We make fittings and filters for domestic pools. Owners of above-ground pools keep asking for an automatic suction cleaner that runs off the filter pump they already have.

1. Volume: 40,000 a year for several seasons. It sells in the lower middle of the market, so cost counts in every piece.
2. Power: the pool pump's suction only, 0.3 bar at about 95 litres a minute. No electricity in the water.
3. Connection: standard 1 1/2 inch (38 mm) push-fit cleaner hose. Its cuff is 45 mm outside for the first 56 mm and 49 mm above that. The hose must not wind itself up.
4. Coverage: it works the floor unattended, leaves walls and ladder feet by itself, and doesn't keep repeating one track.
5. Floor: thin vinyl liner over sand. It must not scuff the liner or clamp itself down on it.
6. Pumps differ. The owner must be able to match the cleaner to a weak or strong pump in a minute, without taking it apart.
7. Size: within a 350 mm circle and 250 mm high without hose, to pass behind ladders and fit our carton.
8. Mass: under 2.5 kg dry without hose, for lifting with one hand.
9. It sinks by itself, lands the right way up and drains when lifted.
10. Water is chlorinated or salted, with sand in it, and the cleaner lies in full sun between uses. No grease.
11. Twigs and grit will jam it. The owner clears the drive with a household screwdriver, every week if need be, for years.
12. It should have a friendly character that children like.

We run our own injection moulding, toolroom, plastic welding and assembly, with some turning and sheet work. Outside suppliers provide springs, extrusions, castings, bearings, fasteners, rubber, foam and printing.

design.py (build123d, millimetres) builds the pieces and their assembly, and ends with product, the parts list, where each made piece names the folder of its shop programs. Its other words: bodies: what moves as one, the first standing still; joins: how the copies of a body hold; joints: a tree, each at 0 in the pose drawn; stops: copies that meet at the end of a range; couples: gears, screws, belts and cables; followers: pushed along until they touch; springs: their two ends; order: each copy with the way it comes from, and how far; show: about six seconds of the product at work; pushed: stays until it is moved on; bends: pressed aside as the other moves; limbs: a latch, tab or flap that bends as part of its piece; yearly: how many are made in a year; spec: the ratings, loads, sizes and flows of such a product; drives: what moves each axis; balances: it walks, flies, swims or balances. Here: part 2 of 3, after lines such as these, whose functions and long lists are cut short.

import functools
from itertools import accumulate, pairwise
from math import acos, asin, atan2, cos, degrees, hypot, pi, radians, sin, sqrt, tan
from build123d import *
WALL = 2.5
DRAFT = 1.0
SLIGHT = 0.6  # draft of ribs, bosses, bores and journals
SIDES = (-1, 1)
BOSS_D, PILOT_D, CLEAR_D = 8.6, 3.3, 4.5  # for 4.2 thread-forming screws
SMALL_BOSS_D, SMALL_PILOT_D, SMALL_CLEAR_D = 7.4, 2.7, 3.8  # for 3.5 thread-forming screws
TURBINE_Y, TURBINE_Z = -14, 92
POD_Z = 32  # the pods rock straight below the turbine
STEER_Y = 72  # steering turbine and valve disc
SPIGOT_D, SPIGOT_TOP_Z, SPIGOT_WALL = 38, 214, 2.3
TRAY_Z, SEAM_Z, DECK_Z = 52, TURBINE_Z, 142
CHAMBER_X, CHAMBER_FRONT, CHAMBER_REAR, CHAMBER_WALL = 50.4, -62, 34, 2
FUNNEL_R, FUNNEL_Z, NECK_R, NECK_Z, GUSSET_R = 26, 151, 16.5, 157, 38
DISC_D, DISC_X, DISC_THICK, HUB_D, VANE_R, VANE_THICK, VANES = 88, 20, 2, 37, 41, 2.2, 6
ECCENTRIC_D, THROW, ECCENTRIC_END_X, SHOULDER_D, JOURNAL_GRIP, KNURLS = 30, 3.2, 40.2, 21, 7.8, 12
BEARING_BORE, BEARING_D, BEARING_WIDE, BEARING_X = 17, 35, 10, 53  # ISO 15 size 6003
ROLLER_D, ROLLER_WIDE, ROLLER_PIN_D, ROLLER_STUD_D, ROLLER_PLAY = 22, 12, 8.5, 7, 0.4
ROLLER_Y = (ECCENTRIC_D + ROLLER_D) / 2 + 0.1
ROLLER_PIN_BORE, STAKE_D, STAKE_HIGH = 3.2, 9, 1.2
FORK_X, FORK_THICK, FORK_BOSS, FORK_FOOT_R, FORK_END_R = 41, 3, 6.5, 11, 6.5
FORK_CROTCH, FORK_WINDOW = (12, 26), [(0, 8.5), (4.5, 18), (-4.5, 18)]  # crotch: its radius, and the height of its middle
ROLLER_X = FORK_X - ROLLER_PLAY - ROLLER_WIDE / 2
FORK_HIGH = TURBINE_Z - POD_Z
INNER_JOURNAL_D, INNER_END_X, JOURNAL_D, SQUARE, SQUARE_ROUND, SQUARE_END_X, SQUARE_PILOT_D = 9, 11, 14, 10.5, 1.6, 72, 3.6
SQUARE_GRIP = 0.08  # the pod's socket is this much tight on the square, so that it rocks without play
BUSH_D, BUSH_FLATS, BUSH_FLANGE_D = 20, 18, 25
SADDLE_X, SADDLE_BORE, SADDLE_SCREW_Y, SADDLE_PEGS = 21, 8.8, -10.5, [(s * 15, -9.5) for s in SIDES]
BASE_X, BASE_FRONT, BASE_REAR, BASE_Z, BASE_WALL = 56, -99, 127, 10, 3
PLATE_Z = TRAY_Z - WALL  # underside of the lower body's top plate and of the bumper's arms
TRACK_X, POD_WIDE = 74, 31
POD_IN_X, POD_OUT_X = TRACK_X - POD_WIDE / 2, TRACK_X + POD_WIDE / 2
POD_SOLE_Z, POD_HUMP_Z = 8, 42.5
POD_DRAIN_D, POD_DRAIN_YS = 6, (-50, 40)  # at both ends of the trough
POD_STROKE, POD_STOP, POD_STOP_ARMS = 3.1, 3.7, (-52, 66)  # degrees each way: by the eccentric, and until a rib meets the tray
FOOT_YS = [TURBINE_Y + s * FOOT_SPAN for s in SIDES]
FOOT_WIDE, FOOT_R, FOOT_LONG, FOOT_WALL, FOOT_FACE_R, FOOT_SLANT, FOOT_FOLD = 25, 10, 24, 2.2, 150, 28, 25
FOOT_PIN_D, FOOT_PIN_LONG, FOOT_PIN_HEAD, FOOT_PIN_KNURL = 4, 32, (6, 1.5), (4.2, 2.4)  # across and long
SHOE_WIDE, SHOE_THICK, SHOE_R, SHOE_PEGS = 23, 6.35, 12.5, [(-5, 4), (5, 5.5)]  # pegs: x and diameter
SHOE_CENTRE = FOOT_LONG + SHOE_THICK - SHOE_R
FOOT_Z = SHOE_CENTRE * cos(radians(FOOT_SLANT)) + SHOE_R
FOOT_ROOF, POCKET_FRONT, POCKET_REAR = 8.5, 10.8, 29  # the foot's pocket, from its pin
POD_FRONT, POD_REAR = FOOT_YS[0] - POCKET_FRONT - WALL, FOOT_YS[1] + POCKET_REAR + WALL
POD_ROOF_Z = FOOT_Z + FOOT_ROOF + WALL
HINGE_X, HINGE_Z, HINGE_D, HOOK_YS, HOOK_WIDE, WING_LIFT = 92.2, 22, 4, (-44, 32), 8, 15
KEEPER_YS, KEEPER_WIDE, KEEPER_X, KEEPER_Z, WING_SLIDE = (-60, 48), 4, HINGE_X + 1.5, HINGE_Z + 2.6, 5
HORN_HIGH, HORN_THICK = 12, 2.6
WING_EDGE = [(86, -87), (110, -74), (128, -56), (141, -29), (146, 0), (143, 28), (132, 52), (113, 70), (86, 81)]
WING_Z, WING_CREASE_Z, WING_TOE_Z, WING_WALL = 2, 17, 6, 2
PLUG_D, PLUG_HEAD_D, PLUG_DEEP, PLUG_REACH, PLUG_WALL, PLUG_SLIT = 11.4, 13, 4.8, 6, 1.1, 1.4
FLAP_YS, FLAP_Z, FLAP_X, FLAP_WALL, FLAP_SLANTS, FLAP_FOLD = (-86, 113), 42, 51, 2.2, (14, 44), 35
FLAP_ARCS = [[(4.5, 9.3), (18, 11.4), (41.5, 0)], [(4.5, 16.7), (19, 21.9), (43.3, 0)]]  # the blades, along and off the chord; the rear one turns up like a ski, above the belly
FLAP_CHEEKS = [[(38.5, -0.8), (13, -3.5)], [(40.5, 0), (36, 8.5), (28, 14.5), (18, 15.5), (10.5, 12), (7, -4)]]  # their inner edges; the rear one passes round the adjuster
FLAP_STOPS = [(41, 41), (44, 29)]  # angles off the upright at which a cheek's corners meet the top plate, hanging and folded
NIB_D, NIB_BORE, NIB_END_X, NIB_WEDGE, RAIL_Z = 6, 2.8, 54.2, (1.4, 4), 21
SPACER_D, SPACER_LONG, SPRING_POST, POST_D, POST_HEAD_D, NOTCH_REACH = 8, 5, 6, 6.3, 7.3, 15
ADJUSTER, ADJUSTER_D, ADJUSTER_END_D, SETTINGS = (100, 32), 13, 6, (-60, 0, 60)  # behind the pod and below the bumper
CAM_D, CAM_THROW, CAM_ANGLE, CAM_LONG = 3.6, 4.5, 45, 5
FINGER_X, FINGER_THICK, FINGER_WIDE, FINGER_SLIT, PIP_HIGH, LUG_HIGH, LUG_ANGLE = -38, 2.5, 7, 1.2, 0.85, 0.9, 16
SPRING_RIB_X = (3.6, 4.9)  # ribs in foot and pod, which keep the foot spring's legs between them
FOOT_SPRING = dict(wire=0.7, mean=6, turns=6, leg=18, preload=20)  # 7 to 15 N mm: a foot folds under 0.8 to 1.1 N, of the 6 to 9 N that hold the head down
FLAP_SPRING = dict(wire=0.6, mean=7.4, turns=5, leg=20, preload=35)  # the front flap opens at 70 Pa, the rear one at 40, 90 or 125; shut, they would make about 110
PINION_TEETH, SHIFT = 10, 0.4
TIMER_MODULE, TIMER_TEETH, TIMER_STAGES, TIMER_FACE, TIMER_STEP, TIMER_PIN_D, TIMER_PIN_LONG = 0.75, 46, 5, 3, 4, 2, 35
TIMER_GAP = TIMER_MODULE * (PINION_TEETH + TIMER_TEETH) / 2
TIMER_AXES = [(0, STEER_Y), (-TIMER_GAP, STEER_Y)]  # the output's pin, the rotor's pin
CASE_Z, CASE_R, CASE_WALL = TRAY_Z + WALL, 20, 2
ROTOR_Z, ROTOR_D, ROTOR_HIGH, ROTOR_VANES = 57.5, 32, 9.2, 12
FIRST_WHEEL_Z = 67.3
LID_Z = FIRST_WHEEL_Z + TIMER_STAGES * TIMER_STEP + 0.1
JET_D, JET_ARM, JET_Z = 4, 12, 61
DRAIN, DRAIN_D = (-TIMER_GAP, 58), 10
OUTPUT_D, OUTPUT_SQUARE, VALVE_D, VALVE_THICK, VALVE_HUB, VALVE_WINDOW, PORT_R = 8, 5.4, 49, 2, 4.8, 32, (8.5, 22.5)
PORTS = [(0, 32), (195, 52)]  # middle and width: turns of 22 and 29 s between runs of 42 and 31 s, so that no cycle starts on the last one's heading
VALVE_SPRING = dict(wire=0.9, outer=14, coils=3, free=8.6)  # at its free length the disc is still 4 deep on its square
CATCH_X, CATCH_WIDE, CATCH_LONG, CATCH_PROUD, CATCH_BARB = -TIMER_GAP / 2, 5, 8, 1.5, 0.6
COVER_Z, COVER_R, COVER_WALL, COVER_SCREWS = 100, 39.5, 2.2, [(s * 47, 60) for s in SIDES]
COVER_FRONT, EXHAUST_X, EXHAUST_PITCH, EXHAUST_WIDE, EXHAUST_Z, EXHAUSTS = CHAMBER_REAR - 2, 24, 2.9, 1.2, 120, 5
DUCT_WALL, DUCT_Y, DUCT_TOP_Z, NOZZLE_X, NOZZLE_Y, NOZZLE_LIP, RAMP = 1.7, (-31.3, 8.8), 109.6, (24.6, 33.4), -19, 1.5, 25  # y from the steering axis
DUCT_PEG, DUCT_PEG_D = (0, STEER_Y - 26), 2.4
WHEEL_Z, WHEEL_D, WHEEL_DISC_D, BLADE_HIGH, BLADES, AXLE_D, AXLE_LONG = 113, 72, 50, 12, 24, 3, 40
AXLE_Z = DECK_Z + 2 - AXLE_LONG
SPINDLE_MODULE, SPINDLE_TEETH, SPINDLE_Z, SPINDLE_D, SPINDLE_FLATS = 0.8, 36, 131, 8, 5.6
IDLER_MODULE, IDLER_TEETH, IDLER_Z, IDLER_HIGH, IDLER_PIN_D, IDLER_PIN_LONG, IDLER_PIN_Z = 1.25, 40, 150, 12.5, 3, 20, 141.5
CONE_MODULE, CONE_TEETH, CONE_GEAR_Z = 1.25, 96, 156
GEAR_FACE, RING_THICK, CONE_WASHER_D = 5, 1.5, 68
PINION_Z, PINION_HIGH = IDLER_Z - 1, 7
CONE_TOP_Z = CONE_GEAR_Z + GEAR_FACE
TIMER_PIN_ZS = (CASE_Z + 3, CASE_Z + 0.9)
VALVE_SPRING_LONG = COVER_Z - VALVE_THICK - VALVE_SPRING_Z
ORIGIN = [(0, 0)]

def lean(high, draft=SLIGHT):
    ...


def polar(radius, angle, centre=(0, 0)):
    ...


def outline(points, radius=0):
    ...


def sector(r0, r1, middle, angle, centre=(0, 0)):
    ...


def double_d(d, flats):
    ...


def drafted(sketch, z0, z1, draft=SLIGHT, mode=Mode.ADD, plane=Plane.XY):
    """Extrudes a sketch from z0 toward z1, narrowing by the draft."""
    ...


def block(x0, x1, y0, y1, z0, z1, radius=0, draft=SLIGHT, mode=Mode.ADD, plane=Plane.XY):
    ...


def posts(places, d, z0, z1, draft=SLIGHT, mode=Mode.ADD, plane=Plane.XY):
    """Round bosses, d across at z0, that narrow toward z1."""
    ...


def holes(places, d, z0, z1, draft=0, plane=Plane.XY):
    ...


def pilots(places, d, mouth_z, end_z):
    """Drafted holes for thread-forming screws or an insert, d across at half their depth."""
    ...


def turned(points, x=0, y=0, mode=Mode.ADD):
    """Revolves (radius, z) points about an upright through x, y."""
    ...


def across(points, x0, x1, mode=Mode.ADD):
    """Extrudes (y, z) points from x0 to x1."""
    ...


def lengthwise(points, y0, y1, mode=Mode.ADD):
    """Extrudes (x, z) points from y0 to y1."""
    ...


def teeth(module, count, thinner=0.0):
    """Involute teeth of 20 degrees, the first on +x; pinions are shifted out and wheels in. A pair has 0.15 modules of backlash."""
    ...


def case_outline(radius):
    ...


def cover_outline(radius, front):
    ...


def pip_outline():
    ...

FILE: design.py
# Pieces on an axis across the cleaner have their z along it, outward.
# ---- Walking drive


def turbine_half(side):
    """One disc with half the length of the vanes, an eccentric and a journal. The halves are welded on a keyed step."""
    back, hub_bore = DISC_X + DISC_THICK, HUB_D - 4.6
    eccentric = ECCENTRIC_D + 2 * lean(ROLLER_X - back)
    end = BEARING_X + BEARING_WIDE
    with BuildPart() as p:
        posts(ORIGIN, DISC_D, DISC_X, back, 0)
        posts(ORIGIN, HUB_D, DISC_X, 0)
        with BuildSketch(mode=Mode.PRIVATE) as vane:
            with BuildLine():
                ThreePointArc(polar(HUB_D / 2 - 1, 0), polar(30, side * 2), polar(VANE_R - VANE_THICK / 2, side * -13))
                offset(amount=VANE_THICK / 2)
            make_face()
        for k in range(VANES):
            drafted(vane.sketch, DISC_X, 0, plane=Plane.XY.rotated((0, 0, k * 360 / VANES)))
        posts([(0, THROW)], eccentric, back, ECCENTRIC_END_X)
        posts(ORIGIN, SHOULDER_D, ECCENTRIC_END_X, BEARING_X)
        # The journal has a straight knurl, whose ribs give before the bearing's ring does
        seat = BEARING_BORE / 2 + 0.045
        with BuildPart(mode=Mode.PRIVATE) as journal:
            posts(ORIGIN, BEARING_BORE - 0.5, BEARING_X, end)
            for k in range(KNURLS // 2):
                block(-seat - 1, seat + 1, -0.8, 0.8, BEARING_X, end, plane=Plane.XY.rotated((0, 0, (k + 0.5) * 360 / KNURLS)))
            turned([(0, BEARING_X), (seat, BEARING_X), (seat, BEARING_X + JOURNAL_GRIP), (seat - 0.9, end), (0, end)], mode=Mode.INTERSECT)
        add(journal.part)
        # Cored from the middle, and open at the end so that it floods
        holes(ORIGIN, hub_bore, 0, DISC_X, SLIGHT)
        holes([(0, THROW)], eccentric - 5, DISC_X, ECCENTRIC_END_X - 2.2, SLIGHT)
        holes(ORIGIN, SHOULDER_D - 4.8, ECCENTRIC_END_X - 2.2, BEARING_X - 2.2, SLIGHT)
        holes(ORIGIN, BEARING_BORE - 4.4, BEARING_X - 2.2, end, SLIGHT)
        step = hub_bore / 2 + 1
        if side > 0:
            drafted(sector(hub_bore / 2, step, 0, 320), 0, -1.8, 2)
        else:
            drafted(sector(hub_bore / 2 - 1, step + 0.02, 0, 321), 0, 2, 2, Mode.SUBTRACT)
    return p.part


def make_turbine_right_half():
    return turbine_half(1)


def make_turbine_left_half():
    return turbine_half(-1)


def fork_outline():
    """The A-frame's plate about its shaft: two slender arms that end at the rollers, and run into their round crotch without a corner."""
    r, foot, (crotch, low_z) = FORK_END_R, FORK_FOOT_R, FORK_CROTCH
    slant = degrees(atan2(FORK_HIGH, ROLLER_Y) - acos((foot - r) / hypot(ROLLER_Y, FORK_HIGH)))
    low, high, inner = polar(foot, slant), polar(r, slant, (ROLLER_Y, FORK_HIGH)), polar(r, 160, (ROLLER_Y, FORK_HIGH))
    rise = inner[1] - low_z - crotch
    half, high_z = polar(crotch, degrees(atan2(rise, inner[0]) - acos(crotch / hypot(inner[0], rise))), (0, low_z + crotch))
    with BuildSketch(mode=Mode.PRIVATE) as s:
        with BuildLine():
            ThreePointArc((-low[0], low[1]), (0, -foot), low)
            ThreePointArc((-half, high_z), (0, low_z), (half, high_z))
            for side in SIDES:
                Line((side * low[0], low[1]), (side * high[0], high[1]))
                ThreePointArc((side * high[0], high[1]), (side * ROLLER_Y, FORK_HIGH + r), (side * inner[0], inner[1]))
                Line((side * inner[0], inner[1]), (side * half, high_z))
        make_face()
        add(outline(FORK_WINDOW, 2), mode=Mode.SUBTRACT)
    return s.sketch


def make_a_frame():
    """A knock against the eccentric winds it up by 6.8 degrees at most; the arms spring that far at 9 N m, which the square bears."""
    back = FORK_X + FORK_THICK
    ends = [(s * ROLLER_Y, FORK_HIGH) for s in SIDES]
    with BuildPart() as p:
        drafted(fork_outline(), FORK_X, back, 0)
        posts(ends, 2 * FORK_END_R - 0.6, back, FORK_X + FORK_BOSS)
        holes(ends, ROLLER_STUD_D + 0.04, FORK_X, FORK_X + FORK_BOSS)
        # Shaft: inner journal, outer journal and the square for the pod
        posts(ORIGIN, INNER_JOURNAL_D, FORK_X, INNER_END_X)
        posts(ORIGIN, JOURNAL_D, back, POD_IN_X)
        block(-SQUARE / 2, SQUARE / 2, -SQUARE / 2, SQUARE / 2, POD_IN_X, SQUARE_END_X - 0.5, SQUARE_ROUND)
        posts(ORIGIN, SQUARE - 0.4, SQUARE_END_X - 0.5, SQUARE_END_X, 45)
        holes(ORIGIN, 5.8, INNER_END_X, POD_IN_X - 4, SLIGHT)
        pilots(ORIGIN, SQUARE_PILOT_D, SQUARE_END_X, POD_IN_X - 1.5)
    return p.part


def make_roller():
    r, half, bore = ROLLER_D / 2, ROLLER_WIDE / 2, ROLLER_PIN_D / 2 + 0.12
    d = lean(half)
    upper = [(r, 0), (r - d, half - 0.4), (r - 0.5, half), (r - 2, half), (r - 2.2, 1), (bore + 2, 1), (bore + 1.8, half), (bore + 0.4, half), (bore + d, half - 0.4), (bore, 0)]
    with BuildPart() as p:
        turned(upper + [(a, -z) for a, z in upper[-2:0:-1]])
    return p.part


def roller_pin(end):
    """Its shoulder, at z = 0, stops on the A-frame's plate; end is the profile of its stud from the boss on."""
    r, bore, under, top = ROLLER_PIN_D / 2, ROLLER_PIN_BORE / 2, -ROLLER_WIDE - 2 * ROLLER_PLAY, end[-1][1]
    head = under - 1.8
    with BuildPart() as p:
        turned([(bore - lean(head), head), (r + 1, head), (r + 1.6, under - 1), (r + 1.6, under), (r, under), (r + lean(under), 0), (ROLLER_STUD_D / 2, 0), *end, (bore - lean(top), top)])
    return p.part


def make_roller_pin():
    """As heat-staked over the boss."""
    return roller_pin([(ROLLER_STUD_D / 2 - lean(FORK_BOSS), FORK_BOSS), (STAKE_D / 2, FORK_BOSS), (STAKE_D / 2, FORK_BOSS + STAKE_HIGH)])


def roller_pin_blank():
    """As moulded, with the head's volume in a longer stud."""
    stud, bore = (d - 2 * lean(FORK_BOSS + STAKE_HIGH) for d in (ROLLER_STUD_D, ROLLER_PIN_BORE))
    top = FORK_BOSS + STAKE_HIGH * (STAKE_D**2 - bore**2) / (stud**2 - bore**2)
    return roller_pin([(ROLLER_STUD_D / 2 - lean(top), top)])


def make_bushing():
    start = FORK_X + FORK_THICK + 0.25
    with BuildPart() as p:
        drafted(double_d(BUSH_D, BUSH_FLATS - 0.04), BASE_X, BASE_X - BASE_WALL, 0)
        drafted(double_d(BUSH_D, BUSH_FLATS - 0.04), BASE_X - BASE_WALL, start, 2)
        posts(ORIGIN, BUSH_FLANGE_D, BASE_X - 0.05, POD_IN_X - 0.25, 0)
        holes(ORIGIN, JOURNAL_D + 0.25, start, POD_IN_X, SLIGHT)
    return p.part


def saddle_half(way):
    """A flanged half tube about the pods' axis, above it or below, with a lug for the screw."""
    with BuildPart(mode=Mode.PRIVATE) as p:
        posts(ORIGIN, SADDLE_BORE + 4.4, -SADDLE_X - 1, SADDLE_X + 1, 0, plane=Plane.YZ)
        block(-SADDLE_X, SADDLE_X, -10, 10, 0, way * 10, mode=Mode.INTERSECT)
        drafted(outline([(-SADDLE_X + 1, 0), (-SADDLE_X + 1, -12.5), (-6, -12.5), (-3, SADDLE_SCREW_Y - 5), (3, SADDLE_SCREW_Y - 5), (6, -12.5), (SADDLE_X - 1, -12.5), (SADDLE_X - 1, 0)], 2), 0, way * WALL, 0)
        holes(ORIGIN, SADDLE_BORE, -SADDLE_X - 1, SADDLE_X + 1, plane=Plane.YZ)
        holes([(0, SADDLE_SCREW_Y)], SMALL_CLEAR_D, -WALL, WALL)
    return p.part


def make_saddle_base():
    with BuildPart() as p:
        add(saddle_half(-1))
        holes(SADDLE_PEGS, 2.7, -WALL, 0)
    return p.part


def make_saddle_cap():
    with BuildPart() as p:
        add(saddle_half(1))
        posts(SADDLE_PEGS, 2.6, 0, -2.2, 3)
        # Two webs keep the shafts' ends apart
        for s in SIDES:
            block(s * (INNER_END_X - 2.3), s * (INNER_END_X - 0.5), -SADDLE_BORE / 2, SADDLE_BORE / 2, SADDLE_BORE / 2 + 0.3, 1.6, draft=0)
    return p.part


# ---- Pods, feet, wings and flaps


def pod_side_cores(proud=0.5):
    """What the two side cores form in the right pod: socket, coring and pin hole from within, plug and screw holes from without."""
    axis, half, pins = [(TURBINE_Y, POD_Z)], (SQUARE - SQUARE_GRIP) / 2, [(y, FOOT_Z) for y in FOOT_YS]
    x0, x1, mouth, corner = POD_IN_X - proud, POD_OUT_X + proud, half + 0.6, SQUARE_ROUND - SQUARE_GRIP / 2
    with BuildPart(mode=Mode.PRIVATE) as inner:
        block(TURBINE_Y - half, TURBINE_Y + half, POD_Z - half, POD_Z + half, POD_IN_X, SQUARE_END_X, corner, plane=Plane.YZ)
        block(TURBINE_Y - mouth, TURBINE_Y + mouth, POD_Z - mouth, POD_Z + mouth, POD_IN_X, POD_IN_X + 1, corner + 0.6, 45, plane=Plane.YZ)
        block(TURBINE_Y - mouth, TURBINE_Y + mouth, POD_Z - mouth, POD_Z + mouth, POD_IN_X, x0, corner + 0.6, 0, plane=Plane.YZ)
        coring = (TURBINE_Y - half - 1.2, TURBINE_Y + half + 1.2, POD_SOLE_Z + WALL, POD_Z - half - 3)
        block(*coring, POD_IN_X, SQUARE_END_X + 0.8, 1, plane=Plane.YZ)
        block(*coring, POD_IN_X, x0, 1, 0, plane=Plane.YZ)
        posts(pins, FOOT_PIN_D + 0.12, POD_IN_X, POD_IN_X + 4, 0, plane=Plane.YZ)
        posts(pins, FOOT_PIN_D + 0.8, POD_IN_X, POD_IN_X + 0.5, 45, plane=Plane.YZ)
        posts(pins, FOOT_PIN_D + 0.8, POD_IN_X, x0, 0, plane=Plane.YZ)
    with BuildPart(mode=Mode.PRIVATE) as outer:
        posts(axis, PLUG_D, x1, POD_OUT_X - WALL - 0.5, 0, plane=Plane.YZ)
        posts(axis, 10.4, POD_OUT_X - WALL - 0.5, SQUARE_END_X + 3, plane=Plane.YZ)
        posts(axis, CLEAR_D, SQUARE_END_X + 3, SQUARE_END_X, 0, plane=Plane.YZ)
        posts(pins, FOOT_PIN_D + 0.12, x1, POD_OUT_X - 4, 0, plane=Plane.YZ)
    return inner.part, outer.part


@functools.cache
def make_right_pod():
    """A trough with a flat sole, and at each end a pocket whose roof stops the foot."""
    x0, x1 = POD_IN_X, POD_OUT_X
    with BuildPart() as p:
        block(x0, x1, POD_FRONT, POD_REAR, HINGE_Z, POD_HUMP_Z, 2)
        block(x0, x1, POD_FRONT, POD_REAR, HINGE_Z, POD_SOLE_Z, 2)
        across([(POD_FRONT + 3, HINGE_Z), (FOOT_YS[0] - 5, 13), (FOOT_YS[0] + 4, POD_SOLE_Z), (POD_REAR - 12, POD_SOLE_Z), (POD_REAR - 5, 14), (POD_REAR - 3, HINGE_Z), (POD_REAR + 1, HINGE_Z), (POD_REAR + 1, POD_ROOF_Z), (TURBINE_Y + 28, POD_ROOF_Z),
                (TURBINE_Y + 12, POD_HUMP_Z), (TURBINE_Y - 12, POD_HUMP_Z), (TURBINE_Y - 28, POD_ROOF_Z), (POD_FRONT - 1, POD_ROOF_Z), (POD_FRONT - 1, HINGE_Z)], x0 - 1, x1 + 1, Mode.INTERSECT)
        for y in FOOT_YS:
            block(x0 + 2.35, x1 - 2.35, y - POCKET_FRONT - 0.2, y + POCKET_REAR + 0.2, POD_SOLE_Z, FOOT_Z + FOOT_ROOF, mode=Mode.SUBTRACT)
            for s in SIDES:
                block(*(TRACK_X + s * x for x in SPRING_RIB_X), y + 11, y + 19, FOOT_Z + FOOT_ROOF, FOOT_Z + FOOT_ROOF - 2.8, draft=0)
        block(x0 + 2.3, x1 - 2.3, FOOT_YS[0] + POCKET_REAR + 2.3, FOOT_YS[1] - POCKET_FRONT - 2.3, POD_HUMP_Z, POD_SOLE_Z + WALL, 1.5, mode=Mode.SUBTRACT)
        holes([(TRACK_X, y) for y in POD_DRAIN_YS], POD_DRAIN_D, POD_SOLE_Z, POD_SOLE_Z + WALL)
        boss = SQUARE / 2 + 3.6
        block(x0 + 1.5, SQUARE_END_X + 3.5, TURBINE_Y - boss, TURBINE_Y + boss, POD_SOLE_Z + WALL, POD_Z + boss - 0.3)
        # Two ribs meet the tray under a knock, and end the A-frame's wind-up
        for arm in POD_STOP_ARMS:
            block(x0 + 1, TRACK_X + 2, TURBINE_Y + arm - 1.1, TURBINE_Y + arm + 1.1, POD_ROOF_Z, TRAY_Z - lean(abs(arm), POD_STOP))
        # Hooks for the wing, each with a gusset and a toe that the wing rests on
        r = HINGE_D / 2 + 0.2
        for y in HOOK_YS:
            with BuildPart(mode=Mode.PRIVATE) as hook:
                lengthwise([(x1 - 1, HINGE_Z - 4.4), (HINGE_X + r, HINGE_Z - 4.4), (HINGE_X + 10, HINGE_Z - 2), (HINGE_X + 10, HINGE_Z), (x1 - 1, HINGE_Z)], y - 5, y + 5)
                block(x1 - 2, x1 + 20, y - HOOK_WIDE / 2, y + HOOK_WIDE / 2, HINGE_Z, HINGE_Z - 5, mode=Mode.INTERSECT)
                block(HINGE_X + r, HINGE_X + r + 2.2, y - HOOK_WIDE / 2, y + HOOK_WIDE / 2, HINGE_Z, HINGE_Z + 3, draft=5)
                holes([(HINGE_X, HINGE_Z)], 2 * r, -y - 5, -y + 5, plane=Plane.XZ)
            with BuildPart(mode=Mode.PRIVATE) as gusset:
                lengthwise([(x1 - 1, HINGE_Z - 3), (x1 - 1, HINGE_Z - 12), (HINGE_X + 9, HINGE_Z - 2.2), (HINGE_X + 9, HINGE_Z - 1), (HINGE_X + 3, HINGE_Z - 3)], y - 2, y + 2)
                block(x1 - 2, x1 + 20, y - 1.3, y + 1.3, HINGE_Z, POD_SOLE_Z, mode=Mode.INTERSECT)
            add([hook.part, gusset.part])
        # Beside each hook a keeper lies over the wing's bar
        for y in KEEPER_YS:
            with BuildPart(mode=Mode.PRIVATE) as keeper:
                lengthwise([(x1 - 1, KEEPER_Z), (KEEPER_X, KEEPER_Z), (KEEPER_X - 0.1, KEEPER_Z + 2), (x1 - 1, KEEPER_Z + 7)], y - KEEPER_WIDE, y + KEEPER_WIDE)
                block(x1 - 2, x1 + 10, y - KEEPER_WIDE / 2, y + KEEPER_WIDE / 2, KEEPER_Z, KEEPER_Z + 8, mode=Mode.INTERSECT)
            add(keeper.part)
        add(list(pod_side_cores()), mode=Mode.SUBTRACT)
    return p.part


def make_left_pod():
    with BuildPart() as p:
        add(mirror(make_right_pod(), Plane.YZ, mode=Mode.PRIVATE))
    return p.part


def pod_plug_core(proud=0.5):
    """The plug's hollow, and the four slits of its stem."""
    mouth, top, reach = -PLUG_DEEP - proud, PLUG_REACH - 2, PLUG_HEAD_D / 2 + 0.2
    with BuildPart(mode=Mode.PRIVATE) as p:
        posts(ORIGIN, PLUG_D - 2 * PLUG_WALL + 2 * lean(proud), mouth, top)
        for a, b in ((reach, PLUG_SLIT / 2), (PLUG_SLIT / 2, reach)):
            block(-a, a, -b - lean(proud), b + lean(proud), mouth, top)
    return p.part


def make_pod_plug():
    """Hides the pod's screw, and keeps the wing from sliding. Its slit stem has a bead ramped both ways, and a blade lifts it by the lip of its head"""
    r, head, lip = PLUG_D / 2 - 0.05, PLUG_HEAD_D / 2, PLUG_REACH - 2
    with BuildPart() as p:
        turned([(0, PLUG_REACH + 0.2), (head - 0.5, PLUG_REACH), (head, PLUG_REACH - 0.5), (head, lip + 0.2), (r, lip), (r, 1.2), (head, 1), (head, 0), (r, 0), (r, -WALL), (r + 0.4, -WALL - 0.6), (r + 0.4, -WALL - 0.9), (r - 0.25, -PLUG_DEEP), (0, -PLUG_DEEP)])
        add(pod_plug_core(), mode=Mode.SUBTRACT)
    return p.part


def foot_face_y(z, inset=0):
    return -FOOT_R + inset + (z - 3) ** 2 / (2 * FOOT_FACE_R)


def foot_profile(inset, low_z, rear):
    with BuildSketch(mode=Mode.PRIVATE) as s:
        with BuildLine():
            face = [(foot_face_y(z, inset), z) for z in (0, low_z / 2, low_z)]
            ThreePointArc(*face)
            Polyline(face[2], (rear - 0.5, low_z), (rear, 0), face[0])
        make_face()
    return s.sketch


def foot_side_cores(proud=0.5):
    """The pins that form a foot's two pivot holes and their lead-ins."""
    half, d, cores = FOOT_WIDE / 2, FOOT_PIN_D + 0.25, []
    for side in SIDES:
        with BuildPart(mode=Mode.PRIVATE) as pin:
            posts(ORIGIN, d, side * half, side * (half - 3), 0, plane=Plane.YZ)
            posts(ORIGIN, d + 1.2, side * half, side * (half - 0.7), 45, plane=Plane.YZ)
            posts(ORIGIN, d + 1.2, side * half, side * (half + proud), 0, plane=Plane.YZ)
        cores.append(pin.part)
    return cores


def make_foot():
    """Hangs down its -z from the pin; the two corners of its head meet the pocket's roof at the ends of its swing."""
    half, corner = FOOT_WIDE / 2, degrees(acos(FOOT_ROOF / FOOT_R))
    front, rear = polar(FOOT_R, 90 + corner - FOOT_SLANT), polar(FOOT_R, 90 - corner - FOOT_FOLD - FOOT_SLANT)
    with BuildPart() as p:
        drafted(foot_profile(0, -FOOT_LONG, rear[0]), -half, half, 0, plane=Plane.YZ)
        with BuildSketch(Plane.YZ):
            with BuildLine():
                ThreePointArc((foot_face_y(0), 0), polar(FOOT_R, 135), front)
                Polyline(front, rear, (rear[0], 0), (foot_face_y(0), 0))
            make_face()
        extrude(amount=half, both=True)
        with BuildPart(mode=Mode.PRIVATE) as taper:
            for end in (FOOT_R + 1, -FOOT_LONG - 1):
                block(-half, half, -20, 20, 0, end)
        add(taper.part, mode=Mode.INTERSECT)
        with BuildPart(mode=Mode.PRIVATE) as room:
            drafted(foot_profile(FOOT_WALL, WALL - FOOT_LONG, 15), -half, half, 0, plane=Plane.YZ)
            block(-half, half, -15, 15, 0, FOOT_R + 1, draft=0)
            block(2.1 - half, half - 2.1, -20, 20, FOOT_R + 1, -FOOT_LONG, mode=Mode.INTERSECT)
        add(room.part, mode=Mode.SUBTRACT)
        floor_z = WALL - FOOT_LONG
        for s in SIDES:
            with BuildPart(mode=Mode.PRIVATE) as rib:
                across([(foot_face_y(floor_z, 1), floor_z), (-3, floor_z), (-5.5, -9), (foot_face_y(-9, 1), -9)], -half, half)
                block(*(s * x for x in SPRING_RIB_X), -15, 15, floor_z, 0, mode=Mode.INTERSECT)
            add(rib.part)
        # A cradle holds the spring's coil on the axis until the pin is through
        seat = (FOOT_SPRING["mean"] + FOOT_SPRING["wire"]) / 2 + 0.15
        with BuildPart(mode=Mode.PRIVATE) as cradle:
            across([(foot_face_y(floor_z, 1), floor_z), (seat + 3, floor_z), (seat + 2, 2), (seat + 0.6, 2), (seat, 0), (foot_face_y(0, 1), 0)], -half, half)
            block(-0.9, 0.9, -15, 15, floor_z, 3, mode=Mode.INTERSECT)
            holes(ORIGIN, 2 * seat, -half, half, plane=Plane.YZ)
        add(cradle.part)
        add(list(foot_side_cores()), mode=Mode.SUBTRACT)
        for x, d in SHOE_PEGS:
            holes([(x, 1)], d, -FOOT_LONG, WALL - FOOT_LONG)
    return p.part


def make_shoe():
    """A rounded pad with a toe lip, drawn on its foot's origin."""
    top, half = -FOOT_LONG, SHOE_WIDE / 2
    side = -SHOE_CENTRE - sqrt(SHOE_R**2 - FOOT_R**2)
    with BuildPart() as p:
        with BuildSketch(Plane.YZ):
            with BuildLine():
                ThreePointArc((-FOOT_R, side), (0, top - SHOE_THICK), (FOOT_R, side))
                Polyline((FOOT_R, side), (FOOT_R, top), (-FOOT_R, top), (-FOOT_R, side))
            make_face()
        extrude(amount=half, both=True)
        block(-half, half, -20, 20, top, top - 10, draft=3, mode=Mode.INTERSECT)
        block(-half, half, -FOOT_R, foot_face_y(top + 3) - 0.1, top, top + 3, draft=2)
        for x, d in SHOE_PEGS:
            r, neck = d / 2, top + WALL
            turned([(0, top), (r + 0.1, top), (r + 0.1, neck), (r + 0.32, neck), (r + 0.32, neck + 0.4), (r - 0.6, neck + 2), (0, neck + 2)], x, 1)
    return p.part


def wing_form(rows):
    """A skirt through rows of (height, inset from the wing's edge)."""
    root, tip, long = WING_EDGE[0][0], max(x for x, y in WING_EDGE), (WING_EDGE[-1][1] - WING_EDGE[0][1]) / 2
    with BuildPart(mode=Mode.PRIVATE) as p:
        for z, inset in rows:
            with BuildSketch(Plane.XY.offset(z)):
                with BuildLine():
                    edge = [(root + (x - root) * (1 - inset / (tip - root)), y * (1 - 0.8 * inset / long)) for x, y in WING_EDGE]
                    Spline(*edge, tangents=[(1, 0.45), (-1, 0.3)])
                    Line(edge[-1], edge[0])
                make_face()
        loft(ruled=True)
    return p.part


def wing_trim(grow=0):
    """The slant of the skirt's two ends, in x and z, and of its two toes, in y and z."""
    ends = [(POD_OUT_X - 30, HINGE_Z + grow), (HINGE_X + grow, HINGE_Z + grow), (HINGE_X + 8 + grow, WING_Z - 1), (POD_OUT_X - 30, WING_Z - 1)]
    toes = [[(heel, WING_Z + grow), (tip, WING_TOE_Z + grow), (1.5 * tip, WING_TOE_Z + grow), (1.5 * tip, WING_Z - 1), (heel, WING_Z - 1)] for (_, heel), (_, tip) in ((WING_EDGE[2], WING_EDGE[0]), (WING_EDGE[-3], WING_EDGE[-1]))]
    return ends, toes


@functools.cache
def make_right_wing():
    top, r = HINGE_Z + WING_WALL, HINGE_D / 2
    ends, toes = wing_trim()
    with BuildPart() as p:
        add(wing_form([(WING_Z, 0), (WING_CREASE_Z, 7), (top, 18)]))
        add(wing_form([(WING_Z - 1, 1.8), (WING_CREASE_Z - 1.2, 8.7), (HINGE_Z, 18.8)]), mode=Mode.SUBTRACT)
        lengthwise(ends, -100, 100, Mode.SUBTRACT)
        block(POD_OUT_X - 10, HINGE_X, -100, 100, HINGE_Z - 1, top + 1, draft=0, mode=Mode.SUBTRACT)
        for toe in toes:
            across(toe, POD_OUT_X, 160, Mode.SUBTRACT)
        # The bar lies in the pod's hooks: it drops past the keepers by two notches, and slides back under them
        posts([(HINGE_X, HINGE_Z)], HINGE_D, 6 - KEEPER_YS[0], -12 - KEEPER_YS[1], 0, plane=Plane.XZ)
        for y in HOOK_YS:
            with BuildPart(mode=Mode.PRIVATE) as slot:
                block(HINGE_X, HINGE_X + 5.6, y - HOOK_WIDE / 2 - 0.3, y + HOOK_WIDE / 2 + WING_SLIDE + 0.3, HINGE_Z, top, draft=0)
                holes([(HINGE_X, HINGE_Z)], HINGE_D, -y - 14, -y + 9, plane=Plane.XZ)
            add(slot.part, mode=Mode.SUBTRACT)
        for y in KEEPER_YS:
            block(POD_OUT_X, HINGE_X + r + 0.3, y + WING_SLIDE - KEEPER_WIDE / 2 - 0.4, y + WING_SLIDE + KEEPER_WIDE / 2 + 0.4, HINGE_Z - r - 1, top + 1, draft=0, mode=Mode.SUBTRACT)
        # Two horns stand astride the plug, and meet the pod's wall at the end of the lift
        wall = POD_OUT_X - lean(HORN_HIGH * cos(radians(WING_LIFT)))
        tip = HINGE_X + lean(HORN_HIGH, WING_LIFT) - (HINGE_X - wall) / cos(radians(WING_LIFT))
        for s in SIDES:
            near = TURBINE_Y + s * (PLUG_HEAD_D / 2 + 0.4)
            with BuildPart(mode=Mode.PRIVATE) as horn:
                lengthwise([(HINGE_X - r + 0.2, HINGE_Z + 0.5), (tip, HINGE_Z + HORN_HIGH), (tip + 3.5, HINGE_Z + HORN_HIGH), (HINGE_X + 12, HINGE_Z + 0.5)], -40, 10)
                block(POD_OUT_X, HINGE_X + 15, near, near + s * HORN_THICK, HINGE_Z, HINGE_Z + HORN_HIGH, mode=Mode.INTERSECT)
            add(horn.part)
    return p.part


def make_left_wing():
    with BuildPart() as p:
        add(mirror(make_right_wing(), Plane.YZ, mode=Mode.PRIVATE))
    return p.part


def flap_shoulders(rear):
    """The corners of a flap's cheek that meet the top plate, hanging and folded, in the flap's y and z."""
    high, (hanging, folded), slant = PLATE_Z - FLAP_Z, FLAP_STOPS[rear], FLAP_SLANTS[rear]
    return polar(high / cos(radians(hanging)), hanging - slant), polar(high / cos(radians(folded)), -folded - FLAP_FOLD - slant)


def flap_blade(points):
    """Centre and radius of the blade's outer face, in the flap's y and z."""
    arc = Edge.make_three_point_arc(*[(-s, n) for s, n in points])
    return (arc.arc_center.X, arc.arc_center.Y), arc.radius


def flap_side_cores(proud=0.5):
    """The pins that hollow a flap's two nibs, and the spring's post."""
    cores = []
    for s, deep in zip(SIDES, (SPACER_LONG + SPRING_POST, -1.2)):
        with BuildPart(mode=Mode.PRIVATE) as pin:
            posts(ORIGIN, NIB_BORE + 2 * lean(proud), s * (NIB_END_X + proud), s * (FLAP_X - FLAP_WALL - deep), plane=Plane.YZ)
        cores.append(pin.part)
    return cores


def flap(rear):
    """A curved blade between two cheeks, its chord along -y from the pivot; the spring's post is on its -x side."""
    hanging, folded = flap_shoulders(rear)
    arc, cheek = ([(-s, n) for s, n in points[rear]] for points in (FLAP_ARCS, FLAP_CHEEKS))
    (centre, radius), inner, high = flap_blade(FLAP_ARCS[rear]), FLAP_X - FLAP_WALL, arc[1][1] + 3
    with BuildPart() as p:
        with BuildSketch(Plane.YZ):
            with BuildLine():
                ThreePointArc(*arc)
                Polyline(arc[2], *cheek, folded, hanging, arc[0])
            make_face()
        extrude(amount=FLAP_X, both=True)
        with BuildPart(mode=Mode.PRIVATE) as taper:
            for end in (-15, high):
                block(-FLAP_X, FLAP_X, -50, 20, 0, end)
        add(taper.part, mode=Mode.INTERSECT)
        with BuildPart(mode=Mode.PRIVATE) as room:
            posts([centre], 2 * (radius - FLAP_WALL), -FLAP_X, FLAP_X, 0, plane=Plane.YZ)
            across([(arc[0][0] - 0.5, -15), (arc[0][0] - 0.5, high), (20, high), (20, -15)], -FLAP_X, FLAP_X)
            block(-inner - 0.1, inner + 0.1, -50, 20, -15, high, mode=Mode.INTERSECT)
        add(room.part, mode=Mode.SUBTRACT)
        # Each nib's upper side is a wedge that rides onto the wall; its lower side stays square
        upright_plane, (wedge, long), r = Plane.XY.rotated((-90 - FLAP_SLANTS[rear], 0, 0)), NIB_WEDGE, NIB_D / 2
        with BuildPart(mode=Mode.PRIVATE) as nibs:
            for s in SIDES:
                posts(ORIGIN, NIB_D, s * (FLAP_X - 1), s * NIB_END_X, 0, plane=Plane.YZ)
            right = [(NIB_END_X, -r - 1), (NIB_END_X, r - long), (NIB_END_X - wedge * (1 + 1 / long), r + 1)]
            drafted(outline(right + [(-x, z) for x, z in right[::-1]]), -NIB_D, NIB_D, 0, Mode.INTERSECT, Plane(upright_plane.location * Plane.XZ.location))
        add(nibs.part)
        post_x = SPACER_LONG - inner
        posts(ORIGIN, SPACER_D, -inner - 1, post_x, 0, plane=Plane.YZ)
        posts(ORIGIN, POST_D, post_x, post_x + SPRING_POST, 0, plane=Plane.YZ)
        posts(ORIGIN, POST_HEAD_D, post_x + SPRING_POST, post_x + SPRING_POST + 2, 25, plane=Plane.YZ)
        add(list(flap_side_cores()), mode=Mode.SUBTRACT)
    return p.part


def make_front_flap():
    return flap(0)


def make_rear_flap():
    return flap(1)


# ---- Springs and the flap adjuster


def leg_angle(spring, reach):
    """The angle at which a leg's tip stands reach off the middle of its coil, square to the face it presses."""
    r = spring["mean"] / 2
    return degrees(asin(reach / hypot(spring["leg"], r)) - atan2(r, spring["leg"]))


def foot_spring_angles():
    """Of the leg under the roof, above the horizontal, and of the leg in the foot, behind the vertical."""
    wire = FOOT_SPRING["wire"] / 2
    return leg_angle(FOOT_SPRING, FOOT_ROOF - wire), FOOT_SLANT - leg_angle(FOOT_SPRING, -foot_face_y(-17.2, FOOT_WALL) - wire)


def cam_leg_angle(setting):
    """Of the rear flap spring's fixed leg, which lies under the adjuster's cam: 44, 64 and 77 degrees below the horizontal."""
    y, z = polar(CAM_THROW, CAM_ANGLE + setting, ADJUSTER)
    y, z, offset = FLAP_YS[1] - y, FLAP_Z - z, (FLAP_SPRING["mean"] + FLAP_SPRING["wire"] + CAM_D) / 2
    return -degrees(atan2(z, y) + asin(offset / hypot(y, z)))


def blade_leg_angle(rear):
    """Of the leg whose tip lies behind a flap's blade, inward of the vertical."""
    (y, z), radius = flap_blade(FLAP_ARCS[rear])
    r, leg = FLAP_SPRING["mean"] / 2, FLAP_SPRING["leg"]
    centre, tip, inside = hypot(y, z), hypot(leg, r), radius - FLAP_WALL - FLAP_SPRING["wire"] / 2
    return FLAP_SLANTS[rear] - degrees(atan2(z, -y) + acos((centre**2 + tip**2 - inside**2) / (2 * centre * tip)) - atan2(r, leg))


def flap_spring_angles():
    """As the rear spring sits at the middle setting; the front one is wound as far."""
    return cam_leg_angle(0), blade_leg_angle(1)


def spring_wrap(spring, angles):
    return 360 * spring["turns"] + 90 + angles[1] - angles[0]


def spring_pitch(spring):
    return spring["wire"] + 0.15


def spring_path(spring, angles):
    """Leg, coil and leg, about z from z = 0."""
    r, pitch = spring["mean"] / 2, spring_pitch(spring)
    coil = Edge.make_helix(pitch, pitch * spring_wrap(spring, angles) / 360, r).rotate(Axis.Z, 90 + angles[0])
    ways = [Vector(t.X, t.Y, 0).normalized() * spring["leg"] for t in (coil % 0, coil % 1)]
    return [Edge.make_line(coil @ 0 - ways[0], coil @ 0), coil, Edge.make_line(coil @ 1, coil @ 1 + ways[1])]


def torsion_spring(spring, angles):
    path = spring_path(spring, angles)
    with BuildPart() as p:
        with BuildSketch(Plane(path[0] @ 0, z_dir=path[0] % 0)):
            Circle(spring["wire"] / 2)
        sweep(path=Wire(path), transition=Transition.TRANSFORMED)
    return p.part


def make_foot_spring():
    return torsion_spring(FOOT_SPRING, foot_spring_angles())


def make_flap_spring():
    return torsion_spring(FLAP_SPRING, flap_spring_angles())


def foot_spring_place(x, y):
    return Pos(x - spring_pitch(FOOT_SPRING) * FOOT_SPRING["turns"] / 2, y, FOOT_Z) * Plane.YZ.location


def flap_spring_place(rear):
    start = FLAP_WALL + SPACER_LONG + (SPRING_POST - spring_pitch(FLAP_SPRING) * spring_wrap(FLAP_SPRING, flap_spring_angles()) / 360) / 2 - FLAP_X
    return Pos(0, FLAP_YS[rear], FLAP_Z) * Rot(0, 0, 180 * rear) * Pos(start, 0, 0) * Rot(blade_leg_angle(rear) - blade_leg_angle(1), 0, 0) * Plane.YZ.location


def spring_tips(spring, angles, place):
    path = spring_path(spring, angles)
    return [list((place * Pos(point)).position) for point in (path[0] @ 0, path[2] @ 1)]


def leg_seat(rear):
    """Where a flap spring's fixed leg passes under its notch or its cam."""
    leg = spring_path(FLAP_SPRING, flap_spring_angles())[0]
    return (flap_spring_place(rear) * Pos(leg @ (1 - NOTCH_REACH / leg.length))).position


def spring_notch():
    seat, slope = leg_seat(0), radians(blade_leg_angle(1) - blade_leg_angle(0) - cam_leg_angle(0))
    return seat.X, seat.Y, seat.Z + tan(slope) + FLAP_SPRING["wire"] / 2 / cos(slope)

def make_flap_adjuster():
    """A cross-ribbed rod along x. Its head's slot points at the setting, a pip on a sprung finger clicks there, and a lug ends its turn;
    the cam is a crank pin between two dished collars; the far end is split and barbed."""
    wall, cam, head, r = BASE_X - BASE_WALL, leg_seat(1).X, ADJUSTER_D / 2, ADJUSTER_END_D / 2
    collar, finger = CAM_LONG / 2 + 2, FINGER_THICK - head
    with BuildPart() as p:
        block(-wall, FINGER_X + 3, -head, 0, -FINGER_WIDE / 2, FINGER_WIDE / 2, draft=0)
        posts(ORIGIN, ADJUSTER_D, -wall, wall, 0, Mode.INTERSECT, Plane.YZ)
        posts(ORIGIN, ADJUSTER_D, -BASE_X, -wall, 0, plane=Plane.YZ)
        for sketch in (pip_outline(), sector(head - 0.5, head + LUG_HIGH, 0, LUG_ANGLE)):
            drafted(sketch, -BASE_X, -wall, 0, plane=Plane.YZ)
        block(-wall, cam - collar, -4, 4, -1, 1, draft=0)
        block(-wall, cam - collar, -1, 1, -3.8, 3.8, draft=0)
        for end in (-head, head):
            block(-BASE_X - 2, FINGER_X, finger - lean(head), finger + FINGER_SLIT + lean(head), end, 0, 0.5, mode=Mode.SUBTRACT)
        block(-BASE_X - 1, -BASE_X + 1.9, -0.75, 0.75, head, -4, mode=Mode.SUBTRACT)
        with BuildPart(mode=Mode.PRIVATE) as crank:
            half = [(0, collar), (ADJUSTER_D, collar), (ADJUSTER_D, CAM_LONG / 2 + 0.7), (CAM_D / 2, CAM_LONG / 2)]
            add(Plane.YZ.offset(cam).location * Pos(*polar(CAM_THROW, CAM_ANGLE)) * revolve(Plane.XZ * outline(half + [(a, -b) for a, b in half[::-1]]), Axis.Z, mode=Mode.PRIVATE))
            posts(ORIGIN, ADJUSTER_D - 0.2, cam - collar, cam + collar, 0, Mode.INTERSECT, Plane.YZ)
        add(crank.part)
        posts(ORIGIN, ADJUSTER_END_D, cam + collar, BASE_X + 2, 0, plane=Plane.YZ)
        block(wall - 1.6, wall - 0.4, -4, 4, -1, 1, draft=0)
        drafted(outline([(BASE_X + 0.2, -r - 0.55), (BASE_X + 0.6, -r - 0.55), (BASE_X + 2, -r + 0.3), (BASE_X + 2, r - 0.3), (BASE_X + 0.6, r + 0.55), (BASE_X + 0.2, r + 0.55)]), -1, 1, 0)
        block(cam + collar, BASE_X + 4, -1.5, 1.5, -5, 5, 1, 0, Mode.SUBTRACT)
    return p.part


# ---- Timer


def make_gearbox_case():
    floor_z, jet = CASE_Z + CASE_WALL, [(-TIMER_GAP - JET_ARM, JET_Z)]
    with BuildPart() as p:
        drafted(case_outline(CASE_R + CASE_WALL), LID_Z, CASE_Z)
        # Two ribs, under which the lid's hooks catch
        reach = CASE_R + CASE_WALL + CATCH_PROUD
        block(CATCH_X - CATCH_WIDE / 4, CATCH_X + CATCH_WIDE / 4, STEER_Y - reach, STEER_Y + reach, LID_Z, LID_Z - CATCH_LONG)
        # Nozzle, which aims its jet at the rotor's rim
        posts(jet, JET_D + 4, -STEER_Y - 13, -STEER_Y - CASE_R - 5, DRAFT, plane=Plane.XZ)
        drafted(case_outline(CASE_R), LID_Z, floor_z, mode=Mode.SUBTRACT)
        holes(jet, JET_D + 0.6, -STEER_Y - CASE_R - 5, -STEER_Y - 10, DRAFT, Plane.XZ)
        posts([DRAIN], DRAIN_D - 0.2, CASE_Z, TRAY_Z + 0.2, 0)
        holes([DRAIN], DRAIN_D - 3, floor_z, TRAY_Z, SLIGHT)
        for axis, top, pin_z in zip(TIMER_AXES, (FIRST_WHEEL_Z - 0.1, ROTOR_Z + 2.9), TIMER_PIN_ZS):
            posts([axis], 6, floor_z, top)
            holes([axis], TIMER_PIN_D + 0.06, pin_z, top)
    return p.part


def lid_windows():
    """The room above the barbs of the lid's two hooks."""
    with BuildPart(mode=Mode.PRIVATE) as p:
        for s in SIDES:
            near, far = (STEER_Y + s * (CASE_R + CASE_WALL + proud) for proud in (-0.2, CATCH_PROUD + 0.35))
            block(CATCH_X - CATCH_WIDE / 2 - 0.1, CATCH_X + CATCH_WIDE / 2 + 0.1, near, far, LID_Z + CASE_WALL, LID_Z - CATCH_LONG - 0.15)
    return p.part


def make_gearbox_lid():
    top = LID_Z + CASE_WALL
    with BuildPart() as p:
        drafted(case_outline(CASE_R + CASE_WALL), LID_Z, top, 0)
        # Two ears, each with a hook
        face, catch = CASE_R + CASE_WALL + CATCH_PROUD, LID_Z - CATCH_LONG - 0.15
        block(CATCH_X - CATCH_WIDE, CATCH_X + CATCH_WIDE, STEER_Y - face - 2.2, STEER_Y + face + 2.2, LID_Z, top, 1, 0)
        with BuildPart(mode=Mode.PRIVATE) as hooks:
            barb = face - lean(CATCH_LONG) - CATCH_BARB
            for s in SIDES:
                across([(STEER_Y + s * y, z) for y, z in ((face, LID_Z), (face + 1.9, LID_Z), (face + 1.6, catch - 2.6), (face + 0.4, catch - 2.6), (barb, catch - 0.5), (barb, catch), (face, catch))], CATCH_X - CATCH_WIDE, CATCH_X + CATCH_WIDE)
            block(CATCH_X - CATCH_WIDE / 2, CATCH_X + CATCH_WIDE / 2, STEER_Y - 2 * face, STEER_Y + 2 * face, LID_Z, catch - 3, mode=Mode.INTERSECT)
        add(hooks.part)
        add(lid_windows(), mode=Mode.SUBTRACT)
        drafted(case_outline(CASE_R - 0.1), LID_Z, LID_Z - 3)
        drafted(case_outline(CASE_R - 1.6), LID_Z, LID_Z - 3, 0, Mode.SUBTRACT)
        holes([TIMER_AXES[0]], OUTPUT_D + 0.25, LID_Z, top)
        posts([TIMER_AXES[1]], 6, top, top + 2.5, 0)
        holes([TIMER_AXES[1]], TIMER_PIN_D + 0.1, LID_Z, top + 1.2)
    return p.part


def make_timer_rotor():
    """Radial vanes under a disc, and the first pinion above it."""
    disc = ROTOR_HIGH - 1.6
    with BuildPart() as p:
        posts(ORIGIN, ROTOR_D, disc, ROTOR_HIGH, 0)
        for k in range(ROTOR_VANES):
            block(7, ROTOR_D / 2 - 0.2, -0.65, 0.65, disc, 0, plane=Plane.XY.rotated((0, 0, k * 360 / ROTOR_VANES)))
        posts(ORIGIN, 6, disc, 3)
        top = FIRST_WHEEL_Z + TIMER_STEP - 0.1 - ROTOR_Z
        drafted(teeth(TIMER_MODULE, PINION_TEETH), ROTOR_HIGH, top - 0.4, 0)
        posts(ORIGIN, 5, top - 0.4, top, 0)
        holes(ORIGIN, TIMER_PIN_D + 0.2, 0, top)
    return p.part


def timer_wheel():
    drafted(teeth(TIMER_MODULE, TIMER_TEETH), 0, TIMER_FACE, 0)
    turned([(5.5, 1.6), (13.5, 1.6), (13.5, TIMER_FACE), (5.5, TIMER_FACE)], mode=Mode.SUBTRACT)


def make_timer_gear():
    top = 2 * TIMER_STEP - 0.1
    with BuildPart() as p:
        timer_wheel()
        drafted(teeth(TIMER_MODULE, PINION_TEETH), TIMER_FACE, top - 0.4, 0)
        posts(ORIGIN, 5, top - 0.4, top, 0)
        holes(ORIGIN, TIMER_PIN_D + 0.2, 0, top)
    return p.part


def make_output_gear():
    """The last wheel; its journal runs in the lid, and its square turns the valve disc."""
    base, half = FIRST_WHEEL_Z + (TIMER_STAGES - 1) * TIMER_STEP, OUTPUT_SQUARE / 2
    neck, top = LID_Z + CASE_WALL - 0.2 - base, COVER_Z - 0.8 - base
    with BuildPart() as p:
        timer_wheel()
        posts(ORIGIN, 11, TIMER_FACE, LID_Z - 0.2 - base, 0)
        posts(ORIGIN, OUTPUT_D, LID_Z - 0.2 - base, neck, 0)
        block(-half, half, -half, half, neck, top - 0.8, 0.6)
        end = half - lean(top - 0.8 - neck)
        block(-end, end, -end, end, top - 0.8, top, 0.6, 30)
        # The bore is blind, and keeps the pin in the case
        pin_end = TIMER_PIN_ZS[0] + TIMER_PIN_LONG - base
        holes(ORIGIN, TIMER_PIN_D + 0.2, 0, pin_end + 0.4)
        holes(ORIGIN, TIMER_PIN_D + 0.2, pin_end + 1.9, top)
    return p.part


def make_valve_ring():
    """Lies on the lid, turns with the square and seats the spring."""
    half = OUTPUT_SQUARE / 2 + 0.12
    with BuildPart() as p:
        posts(ORIGIN, 22, 0, VALVE_THICK, 0)
        posts(ORIGIN, VALVE_SPRING["outer"] - 2 * VALVE_SPRING["wire"] - 0.4, VALVE_THICK, VALVE_THICK + 1, 10)
        block(-half, half, -half, half, 0, VALVE_THICK + 1, 0.4, 0, Mode.SUBTRACT)
    return p.part


def make_valve_spring():
    with BuildPart() as p:
        posts(ORIGIN, VALVE_SPRING["outer"], 0, VALVE_SPRING_LONG, 0)
        holes(ORIGIN, VALVE_SPRING["outer"] - 2 * VALVE_SPRING["wire"], 0, VALVE_SPRING_LONG)
    return p.part


def make_valve_disc():
    """Its face, at z = 0, slides on the steering cover; one window opens the two unequal ports in turn."""
    half, end = OUTPUT_SQUARE / 2 + 0.12, -VALVE_THICK - VALVE_HUB
    with BuildPart() as p:
        posts(ORIGIN, VALVE_D, 0, -VALVE_THICK, 0)
        posts(ORIGIN, 11, -VALVE_THICK, end, 3)
        block(-half, half, -half, half, end, 0, 0.5, mode=Mode.SUBTRACT)
        block(-half - 0.5, half + 0.5, -half - 0.5, half + 0.5, end, end + 1, 1, 30, Mode.SUBTRACT)
        drafted(sector(*PORT_R, 0, VALVE_WINDOW), 0, -VALVE_THICK, 0, Mode.SUBTRACT)
    return p.part


# ---- Steering drive


def duct_outline(end):
    """Round both ducts; their nozzles reach back to end."""
    (x0, x1), front, rear = NOZZLE_X, DUCT_Y[0] - DUCT_WALL, DUCT_Y[1] + DUCT_WALL
    right = [(x1 + DUCT_WALL, front), (x1 + DUCT_WALL, end), (x0, end), (x0, rear)]
    return outline([(x, STEER_Y + y) for x, y in right + [(-x, y) for x, y in right[::-1]]])


def make_steering_cover():
    """Closes the steering chamber, and walls it off from the dirt in the turbine chamber. From each port a duct runs round to a ramp under the blades: the right one turns the wheel anticlockwise, the left one clockwise."""
    floor_z, top = COVER_Z + COVER_WALL, DECK_Z - WALL
    (x0, x1), (front, rear), foot = NOZZLE_X, (STEER_Y + y for y in DUCT_Y), STEER_Y + NOZZLE_Y
    end = foot + (DUCT_TOP_Z - floor_z) / tan(radians(RAMP))
    with BuildPart() as p:
        drafted(cover_outline(COVER_R, COVER_FRONT), COVER_Z, top)
        drafted(cover_outline(COVER_R - COVER_WALL + 0.1, COVER_FRONT + COVER_WALL - 0.1), top, floor_z, mode=Mode.SUBTRACT)
        # The spent water leaves by two combs, high up and outboard of the main turbine's discs
        for x in (s * (EXHAUST_X + k * EXHAUST_PITCH) for s in SIDES for k in range(EXHAUSTS)):
            block(x - EXHAUST_WIDE / 2, x + EXHAUST_WIDE / 2, COVER_FRONT - 1, COVER_FRONT + 4, top, EXHAUST_Z, mode=Mode.SUBTRACT)
        block(-COVER_R, COVER_R, CHAMBER_REAR, CHAMBER_REAR + COVER_WALL, COVER_Z, SEAM_Z)
        drafted(duct_outline(end + DUCT_WALL - STEER_Y), floor_z, DUCT_TOP_Z)
        with BuildPart(mode=Mode.PRIVATE) as way:
            drafted(outline([(DUCT_WALL / 2, front), (x1, front), (x1, end + 1), (x0, end + 1), (x0, foot), (x0 - DUCT_WALL, foot), (x0 - DUCT_WALL, rear), (DUCT_WALL / 2, rear)]), DUCT_TOP_Z, floor_z)
            across([(foot, floor_z), (end, DUCT_TOP_Z), (end + 2, DUCT_TOP_Z), (end + 2, floor_z)], x0 - DUCT_WALL / 2, COVER_R, Mode.SUBTRACT)
        with BuildPart(mode=Mode.PRIVATE) as coring:
            block(x0 + DUCT_WALL + 0.2, x1, foot, end - 0.2, COVER_Z, DUCT_TOP_Z)
            across([(foot, COVER_Z - 0.2), (end, DUCT_TOP_Z - COVER_WALL - 0.2), (end, COVER_Z - 0.2)], 0, COVER_R, Mode.INTERSECT)
        for cut in (way.part, coring.part):
            add([cut, cut.mirror(Plane.YZ)], mode=Mode.SUBTRACT)
        for port in PORTS:
            drafted(sector(*PORT_R, *port, TIMER_AXES[0]), COVER_Z, floor_z, 0, Mode.SUBTRACT)
        posts([DUCT_PEG], DUCT_PEG_D + 0.2, floor_z, DUCT_TOP_Z + 1.5)
        posts([TIMER_AXES[0]], 7.6, floor_z, WHEEL_Z - 0.2)
        holes([TIMER_AXES[0]], AXLE_D + 0.1, AXLE_Z - 0.6, WHEEL_Z)
        holes([TIMER_AXES[0]], AXLE_D + 1.1, WHEEL_Z - 0.2, WHEEL_Z - 1.1, 30)
        for x, y in COVER_SCREWS:
            s = x / abs(x)
            drafted(outline([(s * (COVER_R - 1), y - 10), (x + s * 5, y - 4), (x + s * 5, y + 4), (s * (COVER_R - 1), y + 10)]), COVER_Z, floor_z, 0)
        holes(COVER_SCREWS, SMALL_CLEAR_D, COVER_Z, floor_z)
    return p.part


def make_nozzle_plate():
    """Roofs the ducts; between its edge and each ramp stays a nozzle of 8.8 x 6."""
    top = DUCT_TOP_Z + DUCT_WALL
    with BuildPart() as p:
        drafted(duct_outline(NOZZLE_Y + NOZZLE_LIP), DUCT_TOP_Z, top, 0)
        holes([TIMER_AXES[0]], 7.7, DUCT_TOP_Z, top)
        holes([DUCT_PEG], DUCT_PEG_D + 0.3, DUCT_TOP_Z, top)
    return p.part


def make_steering_turbine():
    r, disc = WHEEL_D / 2, WHEEL_DISC_D / 2
    pinion_z, top = SPINDLE_Z - 1 - WHEEL_Z, DECK_Z - WALL - 2.3 - WHEEL_Z
    with BuildPart() as p:
        turned([(0, 0), (disc, 0), (disc - 0.15, BLADE_HIGH), (disc - 1.4, BLADE_HIGH), (disc - 1.6, 1.8), (0, 1.8)])
        turned([(r - 1.5, 0), (r, 0), (r, 3), (r - 1.5, 3)])
        for k in range(BLADES):
            block(disc - 0.8, r - 0.4, -0.75, 0.75, 0, BLADE_HIGH, plane=Plane.XY.rotated((0, 0, k * 360 / BLADES)))
        posts(ORIGIN, 10.6, 1.8, pinion_z)
        drafted(teeth(SPINDLE_MODULE, PINION_TEETH), pinion_z, top - 0.4, 0)
        posts(ORIGIN, 6, top - 0.4, top, 0)
        # It bears on the axle from end to end, so that the jet cocks its rim by 0.55 at most, of 1.5 over the nozzle plate
        holes(ORIGIN, AXLE_D + 0.15 + 2 * lean(top), 0, top, SLIGHT)
    return p.part


def make_spindle_gear():
    shoulder, neck, top = DECK_Z - WALL - 2.2 - SPINDLE_Z, PINION_Z - SPINDLE_Z, PINION_Z + PINION_HIGH - SPINDLE_Z
    with BuildPart() as p:
        drafted(teeth(SPINDLE_MODULE, SPINDLE_TEETH), 0, GEAR_FACE, 0)
        turned([(4, 0), (11.2, 0), (11.2, GEAR_FACE - 2), (4, GEAR_FACE - 2)], mode=Mode.SUBTRACT)
        posts(ORIGIN, SPINDLE_D + 2.4, GEAR_FACE, shoulder, 0)
        posts(ORIGIN, SPINDLE_D, shoulder, neck)
        drafted(double_d(SPINDLE_D - 0.5, SPINDLE_FLATS), neck, top)
        holes(ORIGIN, 4, 0, top - 11, SLIGHT)
        pilots(ORIGIN, 2.3, top, top - 9.5)
    return p.part


def make_spindle_pinion():
    with BuildPart() as p:
        drafted(teeth(IDLER_MODULE, PINION_TEETH), 0, PINION_HIGH, 0)
        posts(ORIGIN, 10, PINION_HIGH, PINION_HIGH + 1.8, 10)
        drafted(double_d(SPINDLE_D - 0.42, SPINDLE_FLATS + 0.08), 0, PINION_HIGH, mode=Mode.SUBTRACT)
        holes(ORIGIN, 3.1, PINION_HIGH, PINION_HIGH + 1.8)
    return p.part


def make_intermediate_gear():
    rim = IDLER_MODULE * (IDLER_TEETH / 2 - 3.5)
    with BuildPart() as p:
        drafted(teeth(IDLER_MODULE, IDLER_TEETH), 0, GEAR_FACE, 0)
        turned([(4.5, 0), (rim, 0), (rim, GEAR_FACE - 2.2), (4.5, GEAR_FACE - 2.2)], mode=Mode.SUBTRACT)
        drafted(teeth(CONE_MODULE, PINION_TEETH), GEAR_FACE, IDLER_HIGH, 0)
        holes(ORIGIN, IDLER_PIN_D + 0.18, 0, IDLER_HIGH)
        holes(ORIGIN, IDLER_PIN_D + 1.3, 0, 3.4, 10)
    return p.part


def make_cone_ring():
    """Floats on the neck, shut in by the cone, whose thrust washer and seal it is; z = 0 lies on the neck's end."""
    neck = NECK_R + WALL + 0.08
    with BuildPart() as p:
        turned([(NECK_R, 0), (neck, 0), (neck, -2.8), (neck + RING_THICK, -2.8), (neck + RING_THICK - 0.05, RING_THICK - 0.4), (neck + RING_THICK - 0.45, RING_THICK), (NECK_R, RING_THICK)])
    return p.part


def make_cone_washer():
    """Lies on the cone's wheel, round a step of its spigot and 0.3 under the dome's tube: with the ring it bears the tilt that the hose gives the cone."""
    return ring(2 * spigot_radius(CONE_TOP_Z) + 2.5, CONE_WASHER_D, RING_THICK)


def spigot_radius(z):
    return SPIGOT_D / 2 + lean(SPIGOT_TOP_Z - 16 - z, DRAFT)
